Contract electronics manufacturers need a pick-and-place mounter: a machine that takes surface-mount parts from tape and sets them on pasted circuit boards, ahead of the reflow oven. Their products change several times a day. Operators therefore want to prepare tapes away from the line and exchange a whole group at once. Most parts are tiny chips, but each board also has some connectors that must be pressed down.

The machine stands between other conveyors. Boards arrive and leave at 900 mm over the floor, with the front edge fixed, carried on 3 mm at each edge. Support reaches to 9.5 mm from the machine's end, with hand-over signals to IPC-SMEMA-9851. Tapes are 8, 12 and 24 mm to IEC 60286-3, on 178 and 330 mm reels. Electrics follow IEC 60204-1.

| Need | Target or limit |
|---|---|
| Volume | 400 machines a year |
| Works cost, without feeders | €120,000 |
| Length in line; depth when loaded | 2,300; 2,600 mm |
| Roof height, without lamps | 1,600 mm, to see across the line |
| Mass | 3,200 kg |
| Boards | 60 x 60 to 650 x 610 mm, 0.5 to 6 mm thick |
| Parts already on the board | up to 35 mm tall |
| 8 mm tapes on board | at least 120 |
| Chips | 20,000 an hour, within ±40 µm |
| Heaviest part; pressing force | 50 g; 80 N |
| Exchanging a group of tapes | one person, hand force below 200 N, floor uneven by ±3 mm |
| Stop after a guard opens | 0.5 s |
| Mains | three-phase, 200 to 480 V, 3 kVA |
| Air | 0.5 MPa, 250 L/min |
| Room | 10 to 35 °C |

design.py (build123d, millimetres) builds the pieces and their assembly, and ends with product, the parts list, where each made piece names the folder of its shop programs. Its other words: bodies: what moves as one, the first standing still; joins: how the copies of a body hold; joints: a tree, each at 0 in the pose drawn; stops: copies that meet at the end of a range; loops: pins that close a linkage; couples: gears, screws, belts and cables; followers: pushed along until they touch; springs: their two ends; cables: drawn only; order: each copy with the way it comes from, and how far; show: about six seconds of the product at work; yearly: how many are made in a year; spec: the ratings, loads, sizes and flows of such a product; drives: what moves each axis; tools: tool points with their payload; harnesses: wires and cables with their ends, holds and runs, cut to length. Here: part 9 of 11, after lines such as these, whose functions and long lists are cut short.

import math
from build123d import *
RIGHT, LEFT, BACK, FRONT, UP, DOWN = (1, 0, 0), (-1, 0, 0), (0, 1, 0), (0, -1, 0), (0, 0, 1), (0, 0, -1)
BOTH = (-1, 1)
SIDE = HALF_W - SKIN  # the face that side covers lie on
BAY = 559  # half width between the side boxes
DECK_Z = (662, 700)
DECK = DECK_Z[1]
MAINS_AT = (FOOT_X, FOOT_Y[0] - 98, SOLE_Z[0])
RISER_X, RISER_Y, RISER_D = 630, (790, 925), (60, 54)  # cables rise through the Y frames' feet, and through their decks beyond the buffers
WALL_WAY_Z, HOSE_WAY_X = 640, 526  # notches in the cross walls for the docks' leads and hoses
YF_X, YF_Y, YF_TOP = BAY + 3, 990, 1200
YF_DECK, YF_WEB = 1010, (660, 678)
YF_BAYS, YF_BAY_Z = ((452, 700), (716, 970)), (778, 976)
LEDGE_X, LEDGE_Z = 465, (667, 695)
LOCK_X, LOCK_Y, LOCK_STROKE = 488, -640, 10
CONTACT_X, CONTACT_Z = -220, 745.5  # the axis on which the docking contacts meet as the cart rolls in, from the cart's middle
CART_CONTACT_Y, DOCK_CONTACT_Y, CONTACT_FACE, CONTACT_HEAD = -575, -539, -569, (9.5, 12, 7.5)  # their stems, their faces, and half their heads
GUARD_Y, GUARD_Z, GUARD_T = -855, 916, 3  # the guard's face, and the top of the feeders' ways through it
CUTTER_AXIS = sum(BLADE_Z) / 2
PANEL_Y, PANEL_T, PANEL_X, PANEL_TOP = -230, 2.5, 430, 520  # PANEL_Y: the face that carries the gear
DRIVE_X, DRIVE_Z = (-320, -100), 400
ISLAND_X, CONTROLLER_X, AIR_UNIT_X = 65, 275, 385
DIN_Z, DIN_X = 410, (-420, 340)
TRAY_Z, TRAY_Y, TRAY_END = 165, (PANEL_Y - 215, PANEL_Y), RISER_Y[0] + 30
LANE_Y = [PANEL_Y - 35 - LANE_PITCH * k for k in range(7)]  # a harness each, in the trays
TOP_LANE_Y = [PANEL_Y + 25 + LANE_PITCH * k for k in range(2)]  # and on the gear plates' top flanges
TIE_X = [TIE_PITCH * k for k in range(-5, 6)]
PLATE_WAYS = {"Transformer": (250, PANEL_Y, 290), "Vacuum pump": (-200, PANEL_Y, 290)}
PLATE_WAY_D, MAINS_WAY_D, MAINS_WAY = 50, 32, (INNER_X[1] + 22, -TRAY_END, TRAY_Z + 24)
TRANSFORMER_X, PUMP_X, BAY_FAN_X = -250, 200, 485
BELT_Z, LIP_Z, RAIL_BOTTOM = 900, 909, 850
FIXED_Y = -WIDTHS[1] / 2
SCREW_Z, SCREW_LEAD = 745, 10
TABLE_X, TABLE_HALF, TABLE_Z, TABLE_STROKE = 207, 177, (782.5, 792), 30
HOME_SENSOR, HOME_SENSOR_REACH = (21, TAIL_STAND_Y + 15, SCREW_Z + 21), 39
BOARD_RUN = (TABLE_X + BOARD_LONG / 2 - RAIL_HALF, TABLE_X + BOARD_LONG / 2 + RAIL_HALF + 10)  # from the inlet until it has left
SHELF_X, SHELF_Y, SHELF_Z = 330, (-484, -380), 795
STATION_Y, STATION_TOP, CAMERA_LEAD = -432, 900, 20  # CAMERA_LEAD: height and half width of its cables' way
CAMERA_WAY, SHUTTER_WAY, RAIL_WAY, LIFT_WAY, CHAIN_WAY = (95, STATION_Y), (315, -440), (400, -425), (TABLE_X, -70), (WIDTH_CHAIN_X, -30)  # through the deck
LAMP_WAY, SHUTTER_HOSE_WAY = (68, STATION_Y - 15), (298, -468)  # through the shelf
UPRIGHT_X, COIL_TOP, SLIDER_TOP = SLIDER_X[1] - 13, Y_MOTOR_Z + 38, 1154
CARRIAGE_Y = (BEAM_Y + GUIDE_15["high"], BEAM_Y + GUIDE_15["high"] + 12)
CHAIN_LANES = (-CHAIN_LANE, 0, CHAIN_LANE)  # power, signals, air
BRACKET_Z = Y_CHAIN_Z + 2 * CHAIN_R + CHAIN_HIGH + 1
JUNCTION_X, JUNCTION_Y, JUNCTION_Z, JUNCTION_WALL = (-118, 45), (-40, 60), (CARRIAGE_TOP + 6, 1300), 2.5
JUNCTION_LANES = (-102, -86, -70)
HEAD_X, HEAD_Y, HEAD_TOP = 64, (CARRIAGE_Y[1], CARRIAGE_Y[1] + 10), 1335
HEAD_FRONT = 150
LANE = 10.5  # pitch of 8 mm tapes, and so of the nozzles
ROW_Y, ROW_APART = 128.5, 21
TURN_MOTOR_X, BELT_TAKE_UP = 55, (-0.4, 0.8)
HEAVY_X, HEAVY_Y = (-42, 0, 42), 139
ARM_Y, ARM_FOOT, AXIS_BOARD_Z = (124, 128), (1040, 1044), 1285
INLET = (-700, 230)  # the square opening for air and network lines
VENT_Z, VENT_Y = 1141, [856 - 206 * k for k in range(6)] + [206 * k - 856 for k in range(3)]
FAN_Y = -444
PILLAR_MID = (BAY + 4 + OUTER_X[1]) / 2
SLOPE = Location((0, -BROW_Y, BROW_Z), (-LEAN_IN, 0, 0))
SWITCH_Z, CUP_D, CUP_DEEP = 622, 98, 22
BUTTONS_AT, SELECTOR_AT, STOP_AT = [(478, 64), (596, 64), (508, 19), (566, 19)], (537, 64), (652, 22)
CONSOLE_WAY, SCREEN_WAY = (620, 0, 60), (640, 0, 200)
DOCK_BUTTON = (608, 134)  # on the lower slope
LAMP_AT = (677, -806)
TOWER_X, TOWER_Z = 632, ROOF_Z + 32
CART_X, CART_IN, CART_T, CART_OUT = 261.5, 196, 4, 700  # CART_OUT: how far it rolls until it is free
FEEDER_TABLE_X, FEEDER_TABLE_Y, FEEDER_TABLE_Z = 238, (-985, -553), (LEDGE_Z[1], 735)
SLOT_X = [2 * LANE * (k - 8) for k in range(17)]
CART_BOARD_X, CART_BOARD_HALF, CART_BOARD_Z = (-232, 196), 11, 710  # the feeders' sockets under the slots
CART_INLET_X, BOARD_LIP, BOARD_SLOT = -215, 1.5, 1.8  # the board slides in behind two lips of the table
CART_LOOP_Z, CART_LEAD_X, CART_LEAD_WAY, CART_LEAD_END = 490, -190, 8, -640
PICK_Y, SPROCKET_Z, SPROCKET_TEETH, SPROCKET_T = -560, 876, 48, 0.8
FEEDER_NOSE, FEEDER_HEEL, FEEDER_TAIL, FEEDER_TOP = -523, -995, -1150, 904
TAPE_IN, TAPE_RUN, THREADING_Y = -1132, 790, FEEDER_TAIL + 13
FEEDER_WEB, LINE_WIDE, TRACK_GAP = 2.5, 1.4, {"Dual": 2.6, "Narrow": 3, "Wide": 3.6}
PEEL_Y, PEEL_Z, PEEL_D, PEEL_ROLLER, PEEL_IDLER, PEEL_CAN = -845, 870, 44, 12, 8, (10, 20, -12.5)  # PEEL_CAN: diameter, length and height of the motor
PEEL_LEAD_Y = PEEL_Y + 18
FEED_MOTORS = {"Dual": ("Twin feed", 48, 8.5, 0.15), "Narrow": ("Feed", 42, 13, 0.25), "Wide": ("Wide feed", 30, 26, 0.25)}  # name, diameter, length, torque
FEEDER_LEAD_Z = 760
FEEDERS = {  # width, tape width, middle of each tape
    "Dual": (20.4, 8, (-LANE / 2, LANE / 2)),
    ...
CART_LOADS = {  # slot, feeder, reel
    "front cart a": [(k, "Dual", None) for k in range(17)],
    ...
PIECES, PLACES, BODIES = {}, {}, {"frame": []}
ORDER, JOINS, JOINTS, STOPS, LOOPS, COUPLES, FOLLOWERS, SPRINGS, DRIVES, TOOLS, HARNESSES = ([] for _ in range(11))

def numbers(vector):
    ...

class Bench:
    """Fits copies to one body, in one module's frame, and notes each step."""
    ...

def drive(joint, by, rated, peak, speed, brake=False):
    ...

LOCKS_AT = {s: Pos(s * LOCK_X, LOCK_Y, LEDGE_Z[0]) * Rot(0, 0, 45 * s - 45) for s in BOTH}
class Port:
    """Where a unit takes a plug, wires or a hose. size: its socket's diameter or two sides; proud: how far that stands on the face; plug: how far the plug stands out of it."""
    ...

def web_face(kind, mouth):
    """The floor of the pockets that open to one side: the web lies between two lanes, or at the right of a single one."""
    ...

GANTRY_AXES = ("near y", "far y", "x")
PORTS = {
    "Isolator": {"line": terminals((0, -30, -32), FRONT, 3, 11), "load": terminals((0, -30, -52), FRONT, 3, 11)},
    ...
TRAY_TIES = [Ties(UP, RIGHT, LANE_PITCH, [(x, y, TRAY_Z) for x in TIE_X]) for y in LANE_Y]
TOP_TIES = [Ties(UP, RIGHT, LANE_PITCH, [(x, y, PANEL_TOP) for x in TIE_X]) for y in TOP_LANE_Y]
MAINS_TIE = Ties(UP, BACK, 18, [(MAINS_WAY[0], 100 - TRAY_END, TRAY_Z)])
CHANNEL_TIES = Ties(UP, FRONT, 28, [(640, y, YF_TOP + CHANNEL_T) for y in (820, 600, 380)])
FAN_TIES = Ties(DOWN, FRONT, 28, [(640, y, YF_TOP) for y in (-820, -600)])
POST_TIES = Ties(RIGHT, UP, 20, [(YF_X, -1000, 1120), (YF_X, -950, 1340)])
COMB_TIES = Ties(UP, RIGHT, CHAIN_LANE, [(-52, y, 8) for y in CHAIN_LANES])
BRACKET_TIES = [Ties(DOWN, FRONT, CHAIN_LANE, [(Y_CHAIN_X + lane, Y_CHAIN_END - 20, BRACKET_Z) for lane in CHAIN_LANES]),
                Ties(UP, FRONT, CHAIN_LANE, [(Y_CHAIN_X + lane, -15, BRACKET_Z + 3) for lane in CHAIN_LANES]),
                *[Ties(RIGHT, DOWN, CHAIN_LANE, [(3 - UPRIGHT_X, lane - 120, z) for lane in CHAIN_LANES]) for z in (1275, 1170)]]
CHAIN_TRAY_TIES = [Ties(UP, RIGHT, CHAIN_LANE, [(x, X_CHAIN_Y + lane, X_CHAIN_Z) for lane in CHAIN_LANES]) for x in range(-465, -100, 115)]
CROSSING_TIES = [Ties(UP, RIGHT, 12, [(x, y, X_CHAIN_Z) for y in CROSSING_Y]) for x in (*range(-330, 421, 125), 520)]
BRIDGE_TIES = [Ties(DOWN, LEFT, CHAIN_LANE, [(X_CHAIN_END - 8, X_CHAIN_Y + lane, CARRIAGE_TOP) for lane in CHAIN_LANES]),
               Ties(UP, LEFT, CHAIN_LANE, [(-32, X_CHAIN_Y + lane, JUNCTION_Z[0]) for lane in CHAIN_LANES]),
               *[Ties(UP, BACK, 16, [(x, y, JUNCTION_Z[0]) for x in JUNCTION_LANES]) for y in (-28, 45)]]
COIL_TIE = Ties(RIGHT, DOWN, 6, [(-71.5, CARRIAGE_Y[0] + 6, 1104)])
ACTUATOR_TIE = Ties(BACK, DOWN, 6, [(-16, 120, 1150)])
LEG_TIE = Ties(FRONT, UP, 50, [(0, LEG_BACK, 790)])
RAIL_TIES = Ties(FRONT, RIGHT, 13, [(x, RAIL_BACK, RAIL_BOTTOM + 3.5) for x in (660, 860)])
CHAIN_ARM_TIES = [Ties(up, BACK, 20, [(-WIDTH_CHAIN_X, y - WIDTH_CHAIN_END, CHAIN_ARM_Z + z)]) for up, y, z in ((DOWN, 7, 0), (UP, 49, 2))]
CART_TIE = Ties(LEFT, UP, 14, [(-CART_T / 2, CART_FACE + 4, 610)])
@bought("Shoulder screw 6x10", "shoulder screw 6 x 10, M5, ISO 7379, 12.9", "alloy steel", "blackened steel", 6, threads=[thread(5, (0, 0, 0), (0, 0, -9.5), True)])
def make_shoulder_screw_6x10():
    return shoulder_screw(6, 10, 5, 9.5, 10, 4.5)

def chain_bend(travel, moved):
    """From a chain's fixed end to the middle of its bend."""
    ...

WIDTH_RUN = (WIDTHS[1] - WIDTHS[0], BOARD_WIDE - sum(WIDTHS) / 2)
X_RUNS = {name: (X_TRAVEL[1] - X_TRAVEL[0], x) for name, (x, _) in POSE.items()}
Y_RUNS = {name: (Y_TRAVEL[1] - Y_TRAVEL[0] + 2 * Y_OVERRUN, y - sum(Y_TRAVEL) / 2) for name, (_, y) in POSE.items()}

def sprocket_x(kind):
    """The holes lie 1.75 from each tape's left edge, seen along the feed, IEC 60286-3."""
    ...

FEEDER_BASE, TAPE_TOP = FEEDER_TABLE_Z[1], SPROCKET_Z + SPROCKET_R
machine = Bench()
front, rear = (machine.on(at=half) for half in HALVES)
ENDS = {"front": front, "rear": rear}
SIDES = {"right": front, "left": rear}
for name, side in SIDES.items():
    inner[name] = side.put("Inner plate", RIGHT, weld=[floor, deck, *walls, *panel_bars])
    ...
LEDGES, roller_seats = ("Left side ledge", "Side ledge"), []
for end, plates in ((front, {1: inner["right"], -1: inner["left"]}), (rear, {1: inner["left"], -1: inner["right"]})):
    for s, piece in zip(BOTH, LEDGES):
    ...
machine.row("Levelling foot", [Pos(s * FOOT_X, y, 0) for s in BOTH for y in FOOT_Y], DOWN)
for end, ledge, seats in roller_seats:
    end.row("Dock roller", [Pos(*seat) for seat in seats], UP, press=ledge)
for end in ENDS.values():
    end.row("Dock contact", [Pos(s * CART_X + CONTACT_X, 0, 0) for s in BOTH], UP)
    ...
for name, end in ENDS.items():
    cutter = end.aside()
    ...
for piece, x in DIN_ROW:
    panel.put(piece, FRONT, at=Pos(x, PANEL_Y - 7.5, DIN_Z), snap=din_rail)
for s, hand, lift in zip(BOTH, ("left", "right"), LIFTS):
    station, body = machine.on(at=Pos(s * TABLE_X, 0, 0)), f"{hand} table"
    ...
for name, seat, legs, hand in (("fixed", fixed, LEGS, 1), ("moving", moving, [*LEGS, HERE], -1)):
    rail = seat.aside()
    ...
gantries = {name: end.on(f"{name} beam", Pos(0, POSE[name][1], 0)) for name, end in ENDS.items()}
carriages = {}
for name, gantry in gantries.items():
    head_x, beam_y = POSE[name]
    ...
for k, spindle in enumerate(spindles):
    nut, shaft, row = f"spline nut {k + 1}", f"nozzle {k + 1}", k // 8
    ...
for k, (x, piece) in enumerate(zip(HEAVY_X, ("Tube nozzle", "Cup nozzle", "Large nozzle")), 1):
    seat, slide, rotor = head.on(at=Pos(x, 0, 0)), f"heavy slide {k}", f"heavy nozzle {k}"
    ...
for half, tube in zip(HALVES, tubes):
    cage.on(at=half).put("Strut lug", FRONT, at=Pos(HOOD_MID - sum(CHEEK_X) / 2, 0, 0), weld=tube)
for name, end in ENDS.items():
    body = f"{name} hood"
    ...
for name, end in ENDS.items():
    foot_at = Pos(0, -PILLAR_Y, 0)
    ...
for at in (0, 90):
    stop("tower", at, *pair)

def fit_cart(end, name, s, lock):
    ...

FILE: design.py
# Carts
PIECES["Handle pin"] = {"bought": "ISO2338 8x32"}
for name, end in ENDS.items():
    for s, hand in zip(BOTH, "ab"):
        fit_cart(end, f"{name} cart {hand}", s, f"{name} cart lock {hand}")
        lock = end.on(at=LOCKS_AT[s])
        pin = f"{name} lock pin {hand}"
        by = lock.unit("Lock cylinder", "Lock rod", pin, DOWN)
        drive(lock.joint(f"{name} cart lock {hand}", "slide", pin, (0, 0, 0), DOWN, (0, LOCK_STROKE)), by, 310, 400, 100)

# The board on the belts
machine.put("Circuit board", LEFT, 1000, Pos(-TABLE_X, FIXED_Y, BELT_Z), "board")
machine.on("fixed left clamp").joint("board feed", "slide", "board", (-TABLE_X, FIXED_Y, BELT_Z), RIGHT, BOARD_RUN, comes_out=True)


# ---------------------------------------------------------------- cables, hoses and harnesses

class Cable:
    """A cable or hose of diameter d, or single wires if its kind is a wire's size. nets: in the order of the pins; amps: in each loaded core."""

    def __init__(self, kind, d, nets="", amps=0.1, colours="white brown green yellow grey pink blue red black violet orange beige"):
        self.kind, self.d, self.nets, self.amps, self.colours = kind, d, nets.split(), amps, colours.split()
        self.single = kind.startswith("AWG") or "mm2" in kind


PHASES, DIRECT = "brown black grey", "red black white blue"
RAILS = ("PE", "GND", "+5V", "+24V", "+48V")
SIGNALS = ("PE", "+5V", "CANH", "CANL", "STO1", "STO2", "STOP", "A", "B", "SDA", "SCL", "S11", "S12", "S21", "S22")
MAINS_CORD = Cable("4x2.5 rubber cable", 12, "L1 L2 L3 PE", 7.2, PHASES)
MAINS_CABLE = Cable("3x2.5 cable", 8.5, "L1 L2 L3", 7.2, PHASES)
PHASE_WIRES = Cable("2.5 mm2 600 V", 3.7, "L1 L2 L3", 7.2, PHASES)
EARTH_WIRE = Cable("2.5 mm2", 3.7, "PE")
PUMP_CABLE = Cable("4x1.5 cable", 8, "L1 L2 L3 PE", 3, PHASES)
DRIVE_CABLE = Cable("3x1.5 cable", 7.1, "L1 L2 L3", 3, PHASES)
SUPPLY_WIRES = Cable("1.5 mm2", 3, "L1 L2", 2.6, PHASES)
RAIL_WIRES = {volts: Cable("4 mm2", 4.2, f"+{volts}V GND", 480 / volts, DIRECT) for volts in (24, 48)}
UNIT_WIRES = Cable("2.5 mm2", 3.7, "+24V GND", 8, DIRECT)
LOGIC_WIRES = Cable("0.5 mm2", 1.7, "+24V GND STO1 STO2 STOP", 0.8, DIRECT + " orange")
RELAY_WIRES = Cable("1 mm2", 2.4, " ".join(LOGIC_WIRES.nets), 6, DIRECT + " orange")
COIL_WIRES = Cable("0.5 mm2", 1.7, "A1 A2 MIRROR21 MIRROR22", 0.25, DIRECT)
STEPPER_WIRES = Cable("1.5 mm2", 3, "+48V GND", 3, DIRECT)
FEEDER_SUPPLY = Cable("1 mm2", 2.4, "+24V_SAFE GND", 5, DIRECT)
EXHAUST_CABLE = Cable("4x0.14 cable", 3.9, "COIL1 COIL2 GND EXHAUSTED")
LOOP_WIRES = Cable("0.5 mm2", 1.7, "S11 S12 S21 S22")  # through the four docks in series
CART_LOOPS = Cable("4x0.14 cable", 3.9, " ".join(LOOP_WIRES.nets))
REED_CABLE = Cable("3x0.14 cable", 3, "+24V HOME OUT", colours="brown white black")
LINE_CABLE = Cable("4x0.34 cable", 5.2, "READY READY_RETURN AVAILABLE AVAILABLE_RETURN")  # IPC-SMEMA-9851
NETWORK = Cable("Cat6", 6, amps=0.5)
CAMERA_CABLE = Cable("Cat6 chain cable", 6, amps=0.2)
MOTOR_CABLE = Cable("4x0.75 screened chain cable", 6.9, "U V W PE", 3.5, PHASES)
READER_CABLE = Cable("6x0.14 screened chain cable", 5, "+5V GND MA+ MA- SL+ SL-")
HEAD_SUPPLY = Cable("4x0.75 chain cable", 6.4, "+48V +48V GND GND", 2.5, "red orange black blue")
HEAD_BUS = Cable("4x0.14 screened chain cable", 4.4, "CANH CANL GND SYNC")
STEPPER_CABLE = Cable("4x0.34 cable", 5.2, "A+ A- B+ B-", 1.5)
MOVING_STEPPER_CABLE = Cable("4x0.34 chain cable", 5.2, "A+ A- B+ B-", 1.5)
FEEDER_BUS = Cable("4x0.5 cable", 5.7, "+24V GND CANH CANL", 2.5, DIRECT)
CART_CABLE = Cable("8x0.34 cable", 6.8, "+24V GND S12 S22 S11 S21 CANH CANL", FEEDER_BUS.amps, "red black brown yellow grey green white blue")
FEEDER_WIRES = [Cable("AWG26 flex", 1, f"+24V_{k + 1} GND CANH CANL", 0.3, DIRECT) for k in range(len(SLOT_X))]
PEEL_WIRES = Cable("AWG28 flex", 0.9, "PEEL+ PEEL-", 0.05, "orange brown")
SENSOR_CABLE = Cable("3x0.14 cable", 3.5, "+24V GND OUT", colours="brown blue black")
LAMP_CABLE = Cable("2x0.14 cable", 3.5, "+24V GND", 0.2, DIRECT)
FAN_CABLE = Cable("2x0.25 cable", 3.8, "+24V GND", 0.5, DIRECT)
LAMP_WIRES = Cable("AWG26", 1.3, "+24V GND", 0.2, DIRECT)
SAFETY_CABLE = Cable("5x0.34 cable", 5.6, "RESET S11 S12 S21 S22")
INTERLOCK_CABLE = Cable("4x0.34 cable", 5.2, "+24V OSSD1 GND OSSD2")
BUTTON_CABLE = Cable("4x0.14 cable", 3.9, "+24V GND KEY LAMP")
KEYS_CABLE = Cable("12x0.14 cable", 5.8, "+24V GND KEY1 LAMP1 KEY2 LAMP2 AUTO SETUP KEY3 LAMP3 LAMP4")
TOWER_CABLE = Cable("4x0.14 cable", 3.9, "RED AMBER GREEN GND", 0.2)
BANK_WIRES = Cable("AWG24", 1.4, "+48V +48V GND GND CANH CANL", 1.2, "red red black black white blue")
SERVO_WIRES = Cable("AWG26 flex", 1, "U V W +5V GND A B", 0.8)
BRAKED_SERVO_WIRES = Cable("AWG24 flex", 1.3, "U V W +5V GND A B +24V BRAKE", 1.8)
ROW_VALVE_WIRES = Cable("AWG26 flex", 1, "+24V GND SDA SCL V1 V2 V3 V4 V5 V6 V7 V8", 0.35)
EJECTOR_WIRES = Cable("AWG26 flex", 1, "+24V GND SDA SCL V1 V2 V3", 0.15)
DOCK_PINS = {net: pin for pin, net in enumerate(FEEDER_BUS.nets + CART_LOOPS.nets, 1)}  # of both docking contacts
IO_LINK_PINS = dict(zip(SENSOR_CABLE.nets, (1, 3, 4)))  # M12, IEC 61131-9
CAN_PINS = dict(zip(HEAD_BUS.nets, (7, 2, 3, 4)))  # D-sub 9, CiA 303-1
HOSES = {d: Cable(f"PU hose {d}x{inside}", d) for d, inside in ((4, 2.5), (6, 4), (8, 5), (12, 8))}


def net_name(name, net):
    return net if net in RAILS or not name else f"{name}_{net}".upper().replace(" ", "_")


def placed(copy):
    piece, number = copy.rsplit("-", 1)
    return Bench(PLACES[piece][int(number) - 1])


class Mark:
    """A place that a bundle passes along way; an end or a hold if it has a name. lift: the side of a tie's seat on which the bundle lies."""

    def __init__(self, seat, at, way, name=None, lift=(0, 0, 0)):
        self.at, self.way, self.name, self.lift = Vector(seat.point(at)), Vector(seat.way(way)).normalized(), name, Vector(seat.way(lift))

    def __neg__(self):
        return Mark(machine, self.at, -self.way, self.name, self.lift)


def bow(start, leaving, end, arriving):
    """The curve that a springy cable takes."""
    chord = end - start
    turn = math.radians(leaving.get_angle(chord) + arriving.get_angle(chord))
    reach = chord.length / 3 / math.cos(turn / 4) ** 2
    return Edge.make_bezier(start, start + leaving * reach, end - arriving * reach, end)


class Harness:
    """Ends, holds and the runs between them, as a tree; each cable finds its own way through it."""

    def __init__(self, name, after):
        self.name, self.after, self.ends, self.holds, self.runs, self.pins, self.lines = name, after, {}, {}, [], {}, []
        self.wires, self.cables = [], []
        HARNESSES.append(self)

    def plug(self, name, seat, port, **words):
        self.ends[name] = {"by": port.by, "at": seat.point(port.mouth), "out": seat.way(port.out), "row": seat.way(port.row), **port.words, **words}
        return Mark(seat, Vector(port.mouth) + Vector(port.out) * port.plug, port.out, name)

    def end(self, copy, socket="lead", **words):
        piece = copy.rsplit("-", 1)[0]
        mark = self.plug(f"{copy} {socket}", placed(copy), PORTS[piece][socket], on=copy, **words)
        if "folder" in PIECES[piece]:
            self.ends[mark.name] = {"board": copy, "ref": socket, **words}
        return mark

    def strip(self, name, at, way):
        """Where a jacket ends and its cores go on as wires."""
        self.ends[name] = {"by": "strip", "at": list(at), "along": list(way)}
        return Mark(machine, at, way, name)

    def hold(self, seat, at, way, lift=(0, 0, 0), **words):
        """Without words it is a loose fork."""
        mark = Mark(seat, at, way, f"h{len(self.holds) + 1}", lift)
        mark.name = self.holds.setdefault(tuple(mark.at), (mark, words))[0].name
        return mark

    def tie(self, copy, ties, k=0):
        return self.hold(placed(copy), ties.points[k], ties.along, ties.up, tie=copy)

    def run(self, *way, on=machine, **words):
        """From the first mark to the last, a run between each two that have names. Plain points are corners, in the frame of on; slack lengthens a free run."""
        way = [*way[:-1], -way[-1]] if way[-1].name in self.ends else way
        named = [k for k, mark in enumerate(way) if isinstance(mark, Mark) and mark.name]
        for a, b in zip(named, named[1:]):
            self.runs.append(([mark if isinstance(mark, Mark) else on.point(mark) for mark in way[a:b + 1]], words))

    def dress(self, *way, on=machine, **words):
        self.run(*way, on=on, dressed=True, **words)

    def lay(self, tray, *way):
        self.run(*way, on=placed(tray), **{"in": tray})

    def chain(self, copy, travel, lane, last):
        """From a drag chain's strain relief to the tie at its moving end."""
        seat, first = placed(copy), self.tie(copy, COMB_TIES, lane)
        radius = (last.at.Z - first.at.Z) / 2 - 5
        tip = Mark(seat, (chain_bend(*travel) + radius - 5, CHAIN_LANES[lane], radius + 13), UP)
        turns = [Mark(machine, tip.at - first.way * radius + Vector(0, 0, s * radius), first.way * -s) for s in BOTH]
        self.run(first, turns[0], tip, turns[1], last, chain=True)
        return first

    def link(self, cable, a, b, name="", pins=None, pinouts=(None, None)):
        """It takes the next free pins of both ends, or goes on after those that are given. pinouts: the pin of each net, at an end that has its own order."""
        first = pins or [self.pins.get(end.name, 0) for end in (a, b)]
        numbered = lambda k, net: [str(pinout[net] if pinout else pin + k + 1) for pin, pinout in zip(first, pinouts)]
        cores = [[net_name(name, net), *numbered(k, net), "green-yellow" if net == "PE" else cable.colours[k], 0.02 if net in SIGNALS else cable.amps] for k, net in enumerate(cable.nets)]
        for end, pin in zip((a, b), first):
            self.pins[end.name] = max(self.pins.get(end.name, 0), pin + len(cores))
        if cable.single:
            self.wires += [[net, f"{a.name}.{start}", f"{b.name}.{end}", f"{cable.kind} {colour}", amps] for net, start, end, colour, amps in cores]
        else:
            self.cables.append({"kind": cable.kind, "d": cable.d, "from": a.name, "to": b.name, **({"cores": cores} if cores else {})})
        self.lines += [(a.name, b.name, cable.d)] * (len(cores) if cable.single else 1)

    def path(self, start, goal, behind=None):
        if start == goal:
            return [goal]
        for way, _ in self.runs:
            for here, there in ((way[0].name, way[-1].name), (way[-1].name, way[0].name)):
                if here == start and there != behind and (rest := self.path(there, goal, here)):
                    return [start, *rest]
        return []

    def words(self):
        passing = {}
        for a, b, d in self.lines:
            path = self.path(a, b)
            for name in [*path, *map(frozenset, zip(path, path[1:]))]:
                passing.setdefault(name, []).append(d)
        across = {name: max(sum(sorted(ds)[-2:]), 1.2 * math.hypot(*ds) * (len(ds) > 2)) for name, ds in passing.items()}
        middle = lambda mark: mark.at + mark.lift * (across.get(mark.name, 0) / 2 + 0.2)
        rounded = lambda point: [round(v, 1) for v in point]
        holds = {mark.name: {**words, "at": rounded(middle(mark)), "along": numbers(mark.way)} for mark, words in self.holds.values()}
        runs = []
        for way, words in self.runs:
            via, words = way[1:-1], dict(words)
            if not words.keys() & {"dressed", "in"}:
                bows = [bow(middle(a), a.way, middle(b), b.way) for a, b in zip(way, way[1:])]
                via = [round(sum(curve.length for curve in bows) + words.pop("slack", 0.2), 1), *[rounded(curve @ (k / 4)) for curve in bows for k in range(4)][1:]]
            if "chain" in words:
                via, holds[way[-1].name]["along"] = via[:1], numbers(way[0].way)
            if len(passing[frozenset((way[0].name, way[-1].name))]) > 3 and not words.keys() & {"chain", "in"}:
                words["cover"] = "ties"
            runs.append({"via": [way[0].name, *via, way[-1].name], **words})
        return {"name": self.name, "after": self.after, "ends": self.ends, "holds": holds, "runs": runs, "wires": self.wires, "cables": self.cables}


class Trunk(Harness):
    """A harness with a lane of its own on both gear plates: in their trays, or on their top flanges."""

    def __init__(self, name, after, ties):
        super().__init__(name, after)
        self.ties, self.used = ties, {front: set(), rear: set()}
        self.carriers = dict(zip(self.used, ("Drive plate-1", "Power plate-1") if ties in TOP_TIES else ("Cable tray-1", "Cable tray-2")))

    def station(self, half, x, toward):
        """The lane's tie that is nearest to x; toward: 1 to the right, -1 to the left."""
        turn = 1 if half is front else -1
        k = min(range(len(TIE_X)), key=lambda j: abs(turn * TIE_X[j] - x))
        self.used[half].add(k)
        mark = self.tie(self.carriers[half], self.ties, k)
        return mark if toward == turn else -mark

    def mouth(self, half, side):
        """The lane's last tie toward a side."""
        return self.station(half, side * PANEL_X, side)

    def join(self, end, toward, *by, **words):
        tie = self.station(front if end.at.Y < 0 else rear, end.at.X + toward * 100, toward)
        middle, chord = (end.at + tie.at) / 2, tie.at - end.at
        over_the_edge = [Mark(machine, (middle.X - toward * 18, middle.Y, max(PANEL_TOP + 24, end.at.Z + 48)), (chord.X, 1.3 * chord.Y, 0))] * (self.ties in TOP_TIES)
        self.run(end, *by, *over_the_edge, tie, **words)
        return end

    def drop(self, copy, socket, toward, **words):
        cramped = copy in ("Air unit-1", "Terminal row-1")
        return self.join(self.end(copy, socket, **words), toward, slack=12 if cramped else 4)

    def from_behind(self, copy, socket, toward):
        """From a unit between the gear plates, through its hole in the rear one."""
        end, hole = self.end(copy, socket), Mark(rear, PLATE_WAYS[copy[:-2]], FRONT)
        self.run(end, hole, self.station(rear, hole.at.X + toward * 140, toward))
        return end

    def corner(self, half, side, x, level=0):
        """Where the lane meets one in a side tray, in that side's frame."""
        return x, side * self.mouth(half, side).at.Y, SIDE_LEVELS[level]

    def cross(self, side, x):
        self.lay(SIDE_TRAYS[side], self.mouth(rear, side), self.corner(rear, side, x), self.corner(front, side, x), self.mouth(front, side))

    def gather(self, side, x, s, level=0):
        """Both lanes meet in a side tray, on their way to the riser at its end s."""
        near, far = (rear, front)[::side * s]
        _, y, z = self.corner(near, side, x, level)
        fork = self.hold(placed(SIDE_TRAYS[side]), (x, y + s * 90, z), (0, s, 0))
        self.run(self.mouth(near, side), Mark(placed(SIDE_TRAYS[side]), (BAY - 20, y, z), RIGHT), fork)
        self.lay(SIDE_TRAYS[side], self.mouth(far, side), self.corner(far, side, x, level), fork)
        return fork

    def words(self):
        for half, used in self.used.items():
            stops = sorted(used)
            stops = [k for a, b in zip(stops, stops[1:]) for k in range(a, b, 3)] + stops[-1:]
            if len(stops) > 1:
                self.run(*[self.tie(self.carriers[half], self.ties, k) for k in stops])
        return super().words()


SIDE_TRAYS, SIDE_LEVELS = {1: "Side tray-1", -1: "Side tray-2"}, (TRAY_Z + 14, TRAY_Z + 42)
INNER_LANE, GANTRY_LANE, OUTER_LANE = 592, 619, 646  # in the side trays
FITTED = "Hood interlock-2"  # the frame stands with its gantries, and no cover is on yet


def riser(x, s, level=0):
    """The corners from a side tray up into the Y frame's deck."""
    low, high = (s * y for y in RISER_Y)
    return (x, low, SIDE_LEVELS[level]), (x, low, YF_BAY_Z[0] + 40), (x, high, YF_BAY_Z[1] - 45)


def jumper(harness, cable, a, b, z, name=""):
    """Wires between two devices on the rail, bent by hand over or under them."""
    ends = [harness.end(*end) for end in (a, b)]
    harness.dress(ends[0], *[(end.at.X, end.at.Y, z) for end in ends], ends[1], cover="ties")
    harness.link(cable, *ends, name)


def wire_mains():
    """The protective earth goes from the cord to a bar on the base, and from bar to bar; only the phases pass the isolator and the fuses, IEC 60204-1."""
    inlet_bar, drive_bar, power_bar = (f"Earth bar-{k}" for k in (1, 2, 3))
    cord = Harness("Mains cord", FITTED)
    outside, cores = cord.plug("supply", machine, Port("open", (*MAINS_AT[:2], 40), UP)), cord.strip("cores", (*MAINS_AT[:2], SWITCH_Z - 170), UP)
    line, gland = cord.end("Isolator-1", "line"), cord.hold(placed("Mains gland-1"), (0, 0, -12), UP, by="Mains gland-1")
    earth = cord.end(inlet_bar, "first")
    cord.run(outside, gland, -cores)
    cord.run(cores, line, slack=4)
    cord.run(cores, earth, slack=12)
    cord.link(MAINS_CORD, outside, cores, "mains")
    cord.link(PHASE_WIRES, cores, line, "mains", pins=(0, 0))
    cord.link(EARTH_WIRE, cores, earth, pins=(3, 0))

    bond = Harness("Switch cover earth", FITTED)
    earth, tab = bond.end(inlet_bar, "third"), bond.end("Earth tab-1", "blade")
    bond.run(earth, Mark(machine, (PILLAR_MID, earth.at.Y, earth.at.Z - 45), RIGHT), tab, slack=4)
    bond.link(EARTH_WIRE, earth, tab)

    feed, power = (Trunk(name, FITTED, TRAY_TIES[0]) for name in ("Mains and drives", "Power plate"))
    outward, inward = feed.drop("Terminal row-1", "long", 1), power.drop("Terminal row-1", "left", -1)
    isolator, earth, tie = feed.end("Isolator-1", "load"), feed.end(inlet_bar, "second"), feed.tie(SIDE_TRAYS[1], MAINS_TIE)
    x = tie.at.X
    fork = feed.hold(machine, (x, -TRAY_END - 70, TRAY_Z + 130), DOWN)
    feed.run(isolator, fork, slack=4)
    feed.run(earth, fork, slack=4)
    feed.run(fork, Mark(machine, MAINS_WAY, (0, 1, -0.3)), tie, slack=4)
    feed.lay(SIDE_TRAYS[1], tie, feed.corner(rear, 1, x, 1), feed.mouth(rear, 1))
    feed.link(MAINS_CABLE, isolator, outward, "mains")
    feed.cross(1, INNER_LANE)
    rear_earth, front_earth = feed.drop(power_bar, "first", 1), feed.drop(drive_bar, "third", 1)
    feed.link(EARTH_WIRE, earth, rear_earth)
    feed.link(EARTH_WIRE, rear_earth, front_earth)
    front_earth = feed.drop(drive_bar, "first", -1)
    for k in (1, 2):
        mains = feed.drop(f"Servo drive-{k}", "mains", 1)
        feed.link(DRIVE_CABLE, outward, mains, "drives")
        feed.link(EARTH_WIRE, front_earth, mains)
    transformer, earth = power.from_behind("Transformer-1", "terminals", 1), power.drop(power_bar, "third", -1)
    power.link(PHASE_WIRES, power.drop("Breaker-1", "load", -1), transformer, "primary")
    power.link(EARTH_WIRE, earth, transformer)
    power.link(PHASE_WIRES, transformer, power.drop("Contactor-2", "lower", -1), "200 V")
    power.link(PUMP_CABLE, transformer, power.from_behind("Vacuum pump-1", "supply", -1), "pump")
    for source, supply, net in ((transformer, power.drop("Supply 24 V-1", "in", -1), "control"), (inward, power.drop("Supply 48 V-1", "in", 1), "drives")):
        power.link(SUPPLY_WIRES, source, supply, net)
        power.link(EARTH_WIRE, earth, supply)

    over, under = DIN_Z + 85, DIN_Z - 70
    for name, cable, a, b, z, net in (
            ("Breaker feed", PHASE_WIRES, ("Terminal row-1", "top 5"), ("Breaker-1", "line"), over, "mains"),
            ("Contactor link", PHASE_WIRES, ("Contactor-2", "upper"), ("Contactor-1", "upper"), over, "between"),
            ("Drive feed", PHASE_WIRES, ("Contactor-1", "lower"), ("Terminal row-1", "right"), under, "drives"),
            ("First coil", COIL_WIRES, ("Safety relay-1", "coil 1"), ("Contactor-1", "coil"), over, "K1"),
            ("Second coil", COIL_WIRES, ("Safety relay-1", "coil 2"), ("Contactor-2", "coil"), over - 10, "K2"),
            ("48 V feed", RAIL_WIRES[48], ("Supply 48 V-1", "out"), ("Terminal row-2", "top 1"), over, ""),
            ("24 V feed", RAIL_WIRES[24], ("Supply 24 V-1", "out"), ("Terminal row-2", "top 2"), over + 10, ""),
            ("Relay feed", RELAY_WIRES, ("Terminal row-2", "top 3"), ("Safety relay-1", "supply"), over + 20, ""),
            ("Dock loops", LOOP_WIRES, ("Safety relay-1", "docks"), ("IO module-1", "docks"), over - 10, "docks"),
            ("Feeder feed", FEEDER_SUPPLY, ("Safety relay-1", "feeders"), ("IO module-1", "feeders"), over, ""),
            ("Stepper feed", STEPPER_WIRES, ("Terminal row-2", "top 4"), ("Stepper driver-1", "supply"), over + 10, ""),
            ("IO feed", UNIT_WIRES, ("Terminal row-2", "top 5"), ("IO module-1", "supply"), over, ""),
            ("Stepper bus", NETWORK, ("IO module-1", "bus out"), ("Stepper driver-1", "bus in"), under - 45, "")):
        jumper(Harness(name, "Air unit-1"), cable, a, b, z, net)


def wire_control():
    control = Trunk("Control", FITTED, TRAY_TIES[1])
    control.cross(-1, INNER_LANE)
    supply = control.drop("Terminal row-2", "long", -1)
    control.link(UNIT_WIRES, supply, control.drop("Controller-1", "supply", -1))
    for k in (1, 2):
        control.link(LOGIC_WIRES, supply, control.drop(f"Servo drive-{k}", "logic", -1))
    control.link(NETWORK, control.drop("Controller-1", "bus", -1), control.drop("Servo drive-2", "bus in", 1))
    control.link(NETWORK, control.drop("Servo drive-1", "bus out", -1), control.drop("IO module-1", "bus in", -1))
    control.link(SENSOR_CABLE, control.drop("IO module-1", "valves", -1), control.drop("Valve island-1", "bus", -1), "valves", pinouts=(IO_LINK_PINS, IO_LINK_PINS))
    control.link(EXHAUST_CABLE, control.drop("Safety relay-1", "exhaust", -1), control.drop("Valve island-1", "exhaust", -1), "air")
    jumper(Harness("Drive bus", "Valve island-1"), NETWORK, ("Servo drive-2", "bus out"), ("Servo drive-1", "bus in"), DRIVE_Z - 135)


def wire_gantry(name, n, side, board, hoses):
    """One trunk up to the roof channel, then power, signals and air side by side through both chains."""
    loom, head = Trunk(f"{name.title()} gantry", FITTED, TRAY_TIES[1 + n]), carriages[name]
    trunk = [loom.tie(f"Roof channel-{3 - n}", CHANNEL_TIES, k) for k in range(3)]
    loom.lay(SIDE_TRAYS[side], loom.gather(side, GANTRY_LANE, 1), *riser(GANTRY_LANE, 1), (GANTRY_LANE + 12, RISER_Y[1], YF_TOP + 16), trunk[0])
    loom.run(*trunk)
    lanes = []
    for k in range(len(CHAIN_LANES)):
        bracket, tray, bridge = ([loom.tie(f"{piece}-{n}", ties, k) for ties in seats] for piece, seats in (("Chain bracket", BRACKET_TIES), ("Chain tray", CHAIN_TRAY_TIES), ("Chain bridge", BRIDGE_TIES)))
        loom.run(trunk[-1], loom.chain(f"{name.title()} Y chain-1", Y_RUNS[name], -1 - k, bracket[0]))
        over_the_fold = Mark(gantries[name], (-UPRIGHT_X - 2, CHAIN_LANES[k] - 95, BRACKET_Z + 14), (1, -0.65, -0.65))
        loom.run(*bracket[:2], over_the_fold, *bracket[2:], *tray, loom.chain(f"{name.title()} X chain-1", X_RUNS[name], k, bridge[0]))
        for ties, slack in zip(zip(bridge, bridge[1:]), (0.2, 3, 0.2)):
            loom.run(*ties, slack=slack)
        lanes.append((bracket[-1], tray[0], bridge))

    def round_the_bridge(x, reach=26):
        return Mark(head, (x, CARRIAGE_Y[1] - 8, JUNCTION_Z[0] + 7), BACK), Mark(head, (x - 4, HEAD_Y[1] + reach, 1206 - reach), DOWN)

    def serve(cable, source, socket, toward, *way, net="", slack=9, pinout=None):
        loom.run(*way, slack=slack)
        loom.link(cable, loom.drop(source, socket, toward), way[-1], net, pinouts=(pinout, None))

    for k, (cable, unit, socket, slacks) in enumerate(((MOTOR_CABLE, "coil", "motor", (4, 9, 4)), (READER_CABLE, "reader", "reader", (8, 12, 22)))):
        near, far, bridge = lanes[k]
        crossing = [loom.tie(f"Chain tray-{n}", ties, k) for ties in (CROSSING_TIES if cable is MOTOR_CABLE else CROSSING_TIES[:-1])]
        loom.run(far, *crossing)
        units = (f"Y {unit}-{2 * n}", f"Y {unit}-{2 * n - 1}", f"X {unit}-{n}")
        on_carriage = [bridge[3], *round_the_bridge(JUNCTION_LANES[0], 38)] if cable is MOTOR_CABLE else [bridge[2]]
        for axis, way, copy, slack in zip(GANTRY_AXES, ([near], crossing[-1:], on_carriage), units, slacks):
            serve(cable, f"Servo drive-{n}", f"{axis} {socket}", side, *way, loom.end(copy), net=axis, slack=slack)
    power, signals, air = (bridge[-1] for _, _, bridge in lanes)
    serve(HEAD_SUPPLY, "Terminal row-2", ("right", "left")[n - 1], side, power, loom.end(board, "J1"))
    serve(HEAD_BUS, "Controller-1", f"{name} head", side, signals, loom.end(board, "J2"), pinout=CAN_PINS)
    on_coil = loom.tie(f"X coil-{n}", COIL_TIE)
    loom.run(signals, *round_the_bridge(JUNCTION_LANES[1]), on_coil)
    serve(CAMERA_CABLE, "Controller-1", f"{name} mark camera", side, on_coil, loom.end(f"Mark camera-{n}"), slack=4)
    for valves, medium, d in hoses:
        serve(HOSES[d], "Air unit-1", f"{name} {medium}", side, air, *round_the_bridge(JUNCTION_LANES[2]), loom.end(valves, medium), slack=14)


def wire_console(name, n):
    """The keys' loom ends in a plug behind the pillar; the commons go from control to control."""
    loom, slope = Harness(f"{name.title()} console", f"Panel nut-{n}"), ENDS[name].on(at=SLOPE)
    plug = loom.plug("plug", slope, Port("Micro-Fit 2x8", (CONSOLE_WAY[0], 24, CONSOLE_WAY[2]), FRONT, plug=8), mates=f"{('Right', 'Left')[n - 1]} side.console", after=f"@{name} console")
    keys = sorted([*[(at, f"Push button-{5 * n - 3 + k}") for k, at in enumerate(BUTTONS_AT)], (SELECTOR_AT, f"Selector-{n}")])
    on_trunk = lambda x: (x, -4, 42)
    forks = [loom.hold(slope, on_trunk(x), RIGHT) for x in (*[x for (x, _), _ in keys[1:]], CONSOLE_WAY[0])]
    loom.dress(*forks, (CONSOLE_WAY[0], -4, CONSOLE_WAY[2]), plug, on=slope)
    ends = []
    for ((x, up), copy), fork in zip([*keys, (STOP_AT, f"Stop button body-{n}")], [forks[0], *forks]):
        ends.append(loom.end(copy, "lugs"))
        loom.dress(fork, (x, -4, up), ends[-1], on=slope)
    wires = lambda nets: Cable("AWG26 flex", 1, " ".join(nets))
    for a, b in zip(ends[:5], [*ends[1:5], plug]):
        loom.link(wires(KEYS_CABLE.nets[:2]), b, a, pins=(0, 0))
    for k, end in enumerate(ends[:5], 1):
        loom.link(wires((KEYS_CABLE.nets + SAFETY_CABLE.nets)[2 * k:2 * k + 2]), plug, end)  # the last key resets the safety relay
    loom.link(wires(SAFETY_CABLE.nets[1:]), plug, ends[5])


def wire_side(hand, name, n, side):
    """Console, lamps, fan and the link to the next machine at one end of a side; the other hood's interlock at its other end."""
    loom, seat = Trunk(f"{hand.title()} side", FITTED, TRAY_TIES[3 + n]), SIDES[hand]
    io, relay = loom.drop("IO module-1", f"{hand} side", side), loom.drop("Safety relay-1", f"{hand} side", side)
    channel, post_x = f"Roof channel-{n}", YF_X + 8

    def serve(cable, source, *way, net=""):
        loom.dress(*way, on=seat)
        loom.link(cable, source, way[-1], net)

    fork = loom.hold(seat, (OUTER_LANE, -RISER_Y[1], YF_DECK + 30), UP)
    on_web = loom.hold(seat, (YF_WEB[0] + 3, RISER_Y[1], YF_DECK + 45), UP, LEFT, by="tape", on=f"Y frame-{n}")  # a stick-on mount
    gathered = loom.gather(side, OUTER_LANE, -1)
    loom.lay(SIDE_TRAYS[side], gathered, *riser(OUTER_LANE, -1), fork)
    y, z = INLET[0] - 20, INLET[1] + 20
    line = loom.plug("line", seat, Port("open", (SIDE - 8, y, z), LEFT))
    loom.lay(SIDE_TRAYS[side], gathered, (OUTER_LANE, y + 120, SIDE_LEVELS[0]), (INNER_LANE + 8, y, SIDE_LEVELS[0]), (INNER_LANE + 8, y, z), line)
    loom.link(LINE_CABLE, io, line, ("downstream", "upstream")[n - 1])
    loom.lay(SIDE_TRAYS[side], loom.mouth(rear, side), loom.corner(rear, side, OUTER_LANE, 1), *riser(OUTER_LANE, 1, 1), (OUTER_LANE, RISER_Y[1], YF_DECK + 10), on_web)
    ties = [loom.tie(channel, FAN_TIES, k) for k in range(2)]
    serve(LAMP_CABLE, io, fork, (640, -900, YF_TOP - 2), *ties, (640, FAN_Y, YF_TOP - 2), (645, FAN_Y, VENT_Z), loom.end(f"Fan-{n}"))
    interlock = loom.end(f"Hood interlock-{3 - n}")
    loom.run(on_web, interlock, slack=15)
    loom.link(INTERLOCK_CABLE, relay, interlock, "hood")

    low, high = (loom.tie(f"Corner post-{2 * n}", POST_TIES, k) for k in range(2))
    loom.dress(fork, (OUTER_LANE, -RISER_Y[1], 1070), (post_x, -1000, 1075), low, on=seat)
    loom.dress(low, (post_x, -1000, 1200), (post_x, -950, 1300), high, on=seat)
    serve(BUTTON_CABLE, io, fork, (DOCK_BUTTON[0], -YF_Y - 5, YF_DECK + 30), (DOCK_BUTTON[0], -YF_Y - 5, 850), loom.end(f"Push button-{5 * n - 4}", "lugs", after=f"@{name} button pillar"), net="dock")
    keys = loom.plug("console", seat.on(at=SLOPE), Port("Micro-Fit 2x8", (CONSOLE_WAY[0], 24, CONSOLE_WAY[2]), BACK, plug=8), mates=f"{name.title()} console.plug", after=f"@{name} console")
    serve(KEYS_CABLE, io, low, (post_x, -1000, 1170), (post_x + 20, -950, 1170), (CONSOLE_WAY[0], -950, 1137), keys)
    loom.link(SAFETY_CABLE, relay, keys)
    serve(NETWORK, loom.drop("Controller-1", f"{name} screen", side), low, (post_x, -1000, 1180), (SCREEN_WAY[0], -965, 1215), (SCREEN_WAY[0], -965, 1283), loom.end(f"Screen housing-{n}", "link", after=f"@{name} console"))
    serve(LAMP_CABLE, io, high, (post_x, -950, 1383), (*LAMP_AT, 1383), loom.end(f"Status lamp-{n}", after=f"Status lamp-{n}"))
    if seat is front:
        tower, x, floor = loom.end("Tower foot-1", after="Tower foot-1"), SIDE - 6, YF_TOP + 7
        loom.lay(channel, fork, (OUTER_LANE, -RISER_Y[1], floor + 5), (x, -RISER_Y[1], floor), (x, -25, floor), (x, -25, 1390), (TOWER_X, 0, 1390), tower)
        loom.link(TOWER_CABLE, io, tower, "tower")
        mouth, fan = loom.mouth(rear, side), loom.end("Bay fan-1")
        z = TRAY_Z + 85
        on_wall = loom.hold(seat, (BAY, 185, z), FRONT, LEFT, by="tape", on="Inner plate-1")
        serve(FAN_CABLE, io, mouth, (BAY_FAN_X - 35, mouth.at.Y, TRAY_Z + 12), (BAY_FAN_X, mouth.at.Y - 25, z), (BAY - 2, 215, z), on_wall, (BAY - 2, 155, z), (BAY_FAN_X, 110, fan.at.Z), fan)
    else:
        loom.link(NETWORK, loom.drop("Controller-1", "network", side), line)

def wire_deck():
    """Stations, docks and conveyor, from the gear plates' top flanges."""
    loom = Trunk("Deck", FITTED, TOP_TIES[0])
    loom.run(loom.mouth(rear, -1), Mark(machine, (-BAY + 50, 0, PANEL_TOP), FRONT), -loom.mouth(front, -1))
    steppers = loom.drop("Stepper driver-1", "motors", -1)
    io = {half: loom.drop("IO module-1", f"{name} deck", s, fitted_in_place=True) for s, (name, half) in zip(BOTH, ENDS.items())}  # terminal plugs, wired once the leads are laid

    def under(half, x, y, z=CUTTER_AXIS - 60):
        """From the top flange to a place under the deck, in that half's frame."""
        tie = loom.station(half, half.point((x, 0, 0))[0] - 105, 1)
        turn = half.point((tie.at.X + 60, 0, 0))[0]
        return tie, (turn, TOP_LANE_Y[0], PANEL_TOP + 7), (x, y, z)

    def along_deck(half, x):
        return *under(half, x, -325, DECK_Z[0] - 6), loom.hold(half, (x, -370, DECK_Z[0]), FRONT, DOWN, by="tape", on="Deck-1")  # a stick-on mount

    def serve(cable, source, half, *way, net=""):
        loom.dress(*way, on=half)
        loom.link(cable, source, way[-1], net)

    forks = {}
    for n, (name, half) in enumerate(ENDS.items(), 1):
        forks[half] = loom.hold(half, (*CAMERA_WAY, DECK + 10), UP)
        loom.dress(*under(half, *CAMERA_WAY), forks[half], on=half)
        serve(NETWORK, loom.drop("Controller-1", f"{name} part camera", -1), half, forks[half], (*CAMERA_WAY, SHELF_Z + 10), loom.end(f"Part camera-{n}"))
        tail, pair = Harness(f"{name.title()} lamp tail", f"Lamp board-{n}"), lambda out: Port("JST SM 2", (*LAMP_WAY, SHELF_Z - 20), out, plug=12)
        lamp, inlet = tail.end(f"Lamp board-{n}", "J1"), tail.plug("plug", half, pair(UP), mates=f"Deck.{name} lamp", after=FITTED)
        outlet = loom.plug(f"{name} lamp", half, pair(DOWN), mates=f"{tail.name}.plug")
        tail.dress(lamp, (29, STATION_Y - 22, SHELF_Z + 40), (29, LAMP_WAY[1], SHELF_Z + 6), (*LAMP_WAY, SHELF_Z + 6), inlet, on=half)
        tail.link(LAMP_WIRES, inlet, lamp)
        loom.run(forks[half], outlet)
        loom.link(LAMP_CABLE, io[half], outlet)
        for k, s in enumerate(BOTH):
            x, copy = s * CART_X + CONTACT_X, f"Dock contact-{2 * n - 1 + k}"
            contact = loom.end(copy, after=copy)  # its plug goes on before the cutter hides it
            serve(FEEDER_BUS, io[half], half, *along_deck(half, x), *[(x, y, WALL_WAY_Z) for y in (-435, DOCK_CONTACT_Y)], contact, net=f"dock {2 * n - 1 + k}")
            loom.link(CART_LOOPS, io[half], contact, f"cart {2 * n - 1 + k}")
    serve(STEPPER_CABLE, steppers, front, forks[front], (*CAMERA_WAY, SCREW_Z), loom.end("Width motor-1"), net="width")
    x, y, z = HOME_SENSOR
    serve(SENSOR_CABLE, io[rear], machine, forks[rear], (-CAMERA_WAY[0], y + 30, z), (x, y + 30, z), loom.end("Width sensor-1"), net="width")
    for k, s in enumerate(BOTH, 1):
        leg, way = loom.tie(f"Fixed leg-{k}", LEG_TIE), (s * RAIL_WAY[0], RAIL_WAY[1])
        x, y, z = leg.at + leg.lift * 5
        loom.dress(*along_deck(front, way[0]), (way[0], way[1] - 8, DECK_Z[0] - 5), (*way, DECK + 20), (x, y, z - 35), leg)
        sensor = loom.end(f"Board sensor-{k}")
        serve(SENSOR_CABLE, io[front], front, leg, (x, y, z + 30), (sensor.at.X, y, z + 33), tuple(sensor.at + sensor.way * 26), sensor, net=f"board {k}")
    rail_ties = {n: [loom.tie(f"Conveyor rail-{n}", RAIL_TIES, k) for k in range(2)] for n in (1, 2)}
    motors = {n: loom.end(f"Belt motor-{n}") for n in rail_ties}
    loom.run(leg, *rail_ties[1], motors[1])
    loom.link(STEPPER_CABLE, steppers, motors[1], "fixed belt")
    sensor, tie = loom.end("Board sensor-3"), rail_ties[1][0]
    x, y, z = sensor.at + sensor.way * 22
    serve(SENSOR_CABLE, io[front], front, tie, (tie.at.X + 30, tie.at.Y - 5, tie.at.Z), (x - 90, y, z), (x, y, z), sensor, net="outlet")
    arm = [loom.tie("Chain arm-1", ties) for ties in CHAIN_ARM_TIES]
    loom.run(loom.mouth(rear, -1), Mark(machine, (*CHAIN_WAY, sum(DECK_Z) / 2), UP), loom.chain("Width chain-1", WIDTH_RUN, 1, arm[0]))
    loom.run(*arm, *rail_ties[2], motors[2])
    loom.link(MOVING_STEPPER_CABLE, steppers, motors[2], "moving belt")


def pipe_air():
    mains, vacuum = (Trunk(name, FITTED, TRAY_TIES[6]) for name in ("Air supply", "Vacuum supply"))
    outside = mains.plug("supply", rear, Port("open", (SIDE - 8, *INLET), LEFT))
    mains.run(outside, Mark(rear, (GANTRY_LANE - 15, INLET[0] + 130, SIDE_LEVELS[1]), BACK), Mark(rear, (BAY, LANE_Y[6], SIDE_LEVELS[1]), LEFT), -mains.mouth(rear, -1))
    mains.link(HOSES[8], outside, mains.drop("Air unit-1", "air in", -1))
    vacuum.link(HOSES[12], vacuum.drop("Air unit-1", "vacuum in", 1), vacuum.from_behind("Vacuum pump-1", "inlet", -1))

    left, right = (Trunk(f"Cylinder hoses {hand}", FITTED, TOP_TIES[1]) for hand in ("left", "right"))
    right.run(right.mouth(front, 1), Mark(machine, (BAY - 50, 0, PANEL_TOP), BACK), -right.mouth(rear, 1))
    right.link(HOSES[8], right.drop("Air unit-1", "island", 1), right.drop("Valve island-1", "air", 1))
    island = {left: left.drop("Valve island-1", "left", -1), right: right.drop("Valve island-1", "right", 1)}
    inputs = {left: left.drop("Valve island-1", "left switches", -1), right: right.drop("Valve island-1", "right switches", 1)}

    def serve(cylinder, half, way, *holes, **words):
        """way: stick-on mounts (copy, place, along, up) and marks between them; holes: what each hose passes after the last mount."""
        x = half.point(way[0][1])[0]
        hoses = left if half is front and x < ISLAND_X else right
        toward = 1 if half is front and hoses is right else -1
        way = [mark if isinstance(mark, Mark) else hoses.hold(half, *mark[1:], by="tape", on=mark[0]) for mark in way]
        hoses.run(hoses.station(half, x - toward * (50 if half is front and abs(x - ISLAND_X) < 220 else 100), toward), way[0], slack=4)
        hoses.run(*way)
        for socket in PORTS[cylinder[:-2]]:
            end = hoses.end(cylinder, socket, **words)
            hoses.run(way[-1], *holes, end)
            if socket == "switches":
                hoses.link(REED_CABLE, inputs[hoses], end, cylinder.replace("cylinder-", ""))
            else:
                hoses.link(HOSES[4], island[hoses], end)

    def under_deck(x, y, along=FRONT):
        return "Deck-1", (x, y, DECK_Z[0]), along, DOWN

    def through_deck(half, x, y, along=FRONT):
        return Mark(half, (x, y - 30 * along[1], DECK_Z[0] - 20), along), Mark(half, (x, y, sum(DECK_Z) / 2), UP)

    for n, s, (name, half) in zip((1, 2), BOTH, ENDS.items()):
        x, y = s * LIFT_WAY[0], LIFT_WAY[1]
        serve(f"Lift cylinder-{n}", front, [under_deck(x, y - 90, BACK)], *through_deck(front, x, y, BACK))
        serve(f"Cutter cylinder-{n}", half, [under_deck(-135, -300)], Mark(half, (-50, -385, PANEL_TOP + 38), (1, -0.3, -0.5)))
        x, y = SHUTTER_WAY
        on_leg = f"Station shelf-{n}", (SHELF_X - 4, y - 9, DECK + 35), (0, -0.3, 1), LEFT
        serve(f"Shutter cylinder-{n}", half, [under_deck(x, -330), *through_deck(half, x, y), on_leg], Mark(half, (*SHUTTER_HOSE_WAY, SHELF_Z), (-0.4, -0.3, 1)))
        for k, t, ledge in zip((2 * n - 1, 2 * n), BOTH, LEDGES):
            under_ledge = [(f"{ledge}-{n}", (t * x, y, LEDGE_Z[0]), FRONT, DOWN) for x, y in ((HOSE_WAY_X + 3, -510), (BAY - 11, LOCK_Y + 25 if t < 0 else LOCK_Y - 10))]
            serve(f"Lock cylinder-{k}", half, [under_deck(t * HOSE_WAY_X, -380), *under_ledge], after=f"Lock cylinder-{k}")


def patch(name, after, cable, board, ref, unit, socket, net):
    """One unit's wires from a head board."""
    loom = Harness(name, after)
    ends = [loom.end(*end, keyed="a numbered sleeve") for end in ((board, ref), (unit, socket))]
    loom.link(cable, *ends, net)
    return loom, *ends


def wire_chip_head():
    board, head, y = "Chip head board-1", carriages["front"], HEAD_FRONT + 8
    loom, a, b = patch("Z motor lead", board, BANK_WIRES, board, "J3", "Z motor bank-1", "socket", "")
    loom.dress(a, (38, y, HEAD_TOP + 2), (36, HEAD_Y[1] + 6, HEAD_TOP + 2), b, on=head)
    for k, s, row in zip((1, 2), (1, -1), ("near", "far")):
        loom, a, b = patch(f"Turn motor lead {k}", board, SERVO_WIRES, board, f"J{3 + k}", f"Turn motor-{k}", "lead", f"T{k}")
        loom.dress(a, (s * 40, y, 1140), (s * TURN_MOTOR_X, y, 1120), (s * TURN_MOTOR_X, ROW_Y, 1105), b, on=head)
        loom, a, b = patch(f"Valve lead {k}", board, ROW_VALVE_WIRES, board, f"J{5 + k}", "Chip valves-1", f"{row} row", f"R{k}")
        loom.dress(a, b)


def wire_heavy_head():
    """The leads go over the plate's top; each spindle's lead hangs in a U on its left, and its hose stands in one on its right."""
    board, head = "Heavy head board-1", carriages["rear"]

    def over_the_top(ref, row, x, y):
        u, v, _ = PORTS["Heavy head board"][ref].at
        behind, top = 68 - 4 * row, HEAD_TOP + 11 + 5 * row
        return (u, behind, AXIS_BOARD_Z + v), (u, behind, top), (x, y, top)

    for k, x in enumerate(HEAVY_X, 1):
        loom, a, b = patch(f"Z actuator lead {k}", board, BRAKED_SERVO_WIRES, board, f"J{3 + k}", f"Z actuator-{k}", "lead", f"Z{k}")
        loom.dress(a, *over_the_top(f"J{3 + k}", 0, x, 113), b, on=head)
        loom, a, b = patch(f"Spindle lead {k}", board, SERVO_WIRES, board, f"J{6 + k}", f"Spindle motor-{k}", "lead", f"T{k}")
        tie = loom.tie(f"Z actuator-{k}", ACTUATOR_TIE)
        loom.dress(a, *over_the_top(f"J{6 + k}", 1, x - 7, 130), (x - 7, 130, 1300), (x - 16, 130, 1270), (x - 16, 122, 1230), tie, on=head)
        loom.run(tie, Mark(head, (x - 16, 122, 1050), DOWN), Mark(head, (x - 16, 152, 1050), UP), b)
        hose = Harness(f"Spindle hose {k}", board)
        a, b = hose.end("Heavy valves-1", f"nozzle {k}"), hose.end(f"Spindle motor-{k}", "air")
        hose.run(a, Mark(head, (x + 16, 108, 1126), UP), Mark(head, (x + 16, 150, 1126), DOWN), b)
        hose.link(HOSES[4], a, b)
    loom, a, b = patch("Ejector lead", board, EJECTOR_WIRES, board, "J3", "Heavy valves-1", "lead", "R1")
    loom.dress(a, *over_the_top("J3", 2, 24, 103), loom.hold(head, (24, HEAD_Y[1], 1200), DOWN, BACK, by="tape", on="Heavy head frame-1"), b, on=head)


def wire_carts():
    """Each cart's lead hangs in a loop at its left front; each feeder's plug is bonded into its heel, and goes onto its slot's pins as the feeder is pushed home."""
    bodies = dict.fromkeys(FEEDERS, 0)
    for n, (name, load) in enumerate(CART_LOADS.items(), 1):
        board = f"Cart board-{n}"
        loom, cart = Harness(f"{name.capitalize()} lead", f"Cart contact-{n}"), placed(f"Feeder table-{n}")
        a, b, tie = loom.end(board, "J18"), loom.end(f"Cart contact-{n}"), loom.tie(f"Cart side-{2 * n - 1}", CART_TIE)
        left, right = CART_BOARD_X[0] - 10, -CART_IN - 4
        hanging = [Mark(cart, (x, FEEDER_HEEL - 34, z), DOWN) for x, z in ((CART_INLET_X - 2, CART_BOARD_Z - 35), (left, CART_LOOP_Z + 26))]
        loom.run(a, *hanging, Mark(cart, (right, FEEDER_HEEL, CART_LOOP_Z + 26), UP), tie)
        floor = FEEDER_BASE - CART_LEAD_WAY + CART_CABLE.d / 2 + 0.2
        in_groove = [loom.hold(cart, (CART_LEAD_X, y, floor), BACK, by="glue", on=f"Feeder table-{n}") for y in (FEEDER_TABLE_Y[0] + 2, GUARD_Y, CART_LEAD_END - 110)]
        loom.run(tie, Mark(cart, (CART_LEAD_X, FEEDER_HEEL - 28, floor - 40), UP), *in_groove, Mark(cart, (CART_LEAD_X, CART_LEAD_END - 40, CONTACT_Z), BACK), b)
        loom.link(CART_CABLE, b, a, pinouts=(DOCK_PINS, None))
        for slot, kind, _ in load:
            unit, d, _, _ = FEED_MOTORS[kind]
            bodies[kind] += 1
            motor, seat = f"{unit} motor-{bodies[kind]}", cart.on(at=Pos(SLOT_X[slot], 0, 0))
            body, peel = (f"{kind} {piece}-{bodies[kind]}" for piece in ("feeder body", "peel motor"))
            loom = Harness(f"{name.capitalize()} feeder {slot + 1}", peel)
            a, b, c = loom.end(motor), loom.end(board, f"J{slot + 1}", after=f"@{name} feeder {slot + 1}"), loom.end(peel)
            web = web_face(kind, -FEEDERS[kind][0] / 2)
            x, free = web - 1.4, min(web - 1.4, sprocket_x(kind)[0] + LANE / 2)
            dab = loom.hold(seat, (x, -800, FEEDER_LEAD_Z), FRONT, by="glue", on=body)
            loom.dress(a, (free, PICK_Y, SPROCKET_Z - d / 2 - 9), (x, PICK_Y, FEEDER_LEAD_Z), dab, (x, FEEDER_HEEL - 14, FEEDER_LEAD_Z), (0, FEEDER_HEEL - 14, CART_BOARD_Z), b, on=seat)
            past_the_tape = [(u, PEEL_LEAD_Y, TAPE_RUN + up) for u, up in ((x, -19), (web + FEEDER_WEB / 2, -10), (web + FEEDER_WEB / 2, 7), (x, 16))]
            loom.dress(dab, (x, PEEL_LEAD_Y, FEEDER_LEAD_Z), *past_the_tape, (x, PEEL_LEAD_Y, PEEL_Z + PEEL_CAN[2]), c, on=seat)
            loom.link(FEEDER_WIRES[slot], b, a)
            loom.link(PEEL_WIRES, a, c)


wire_mains()
wire_control()
wire_gantry("front", 1, -1, "Chip head board-1", [("Chip valves-1", "vacuum", 8), ("Chip valves-1", "air", 6)])
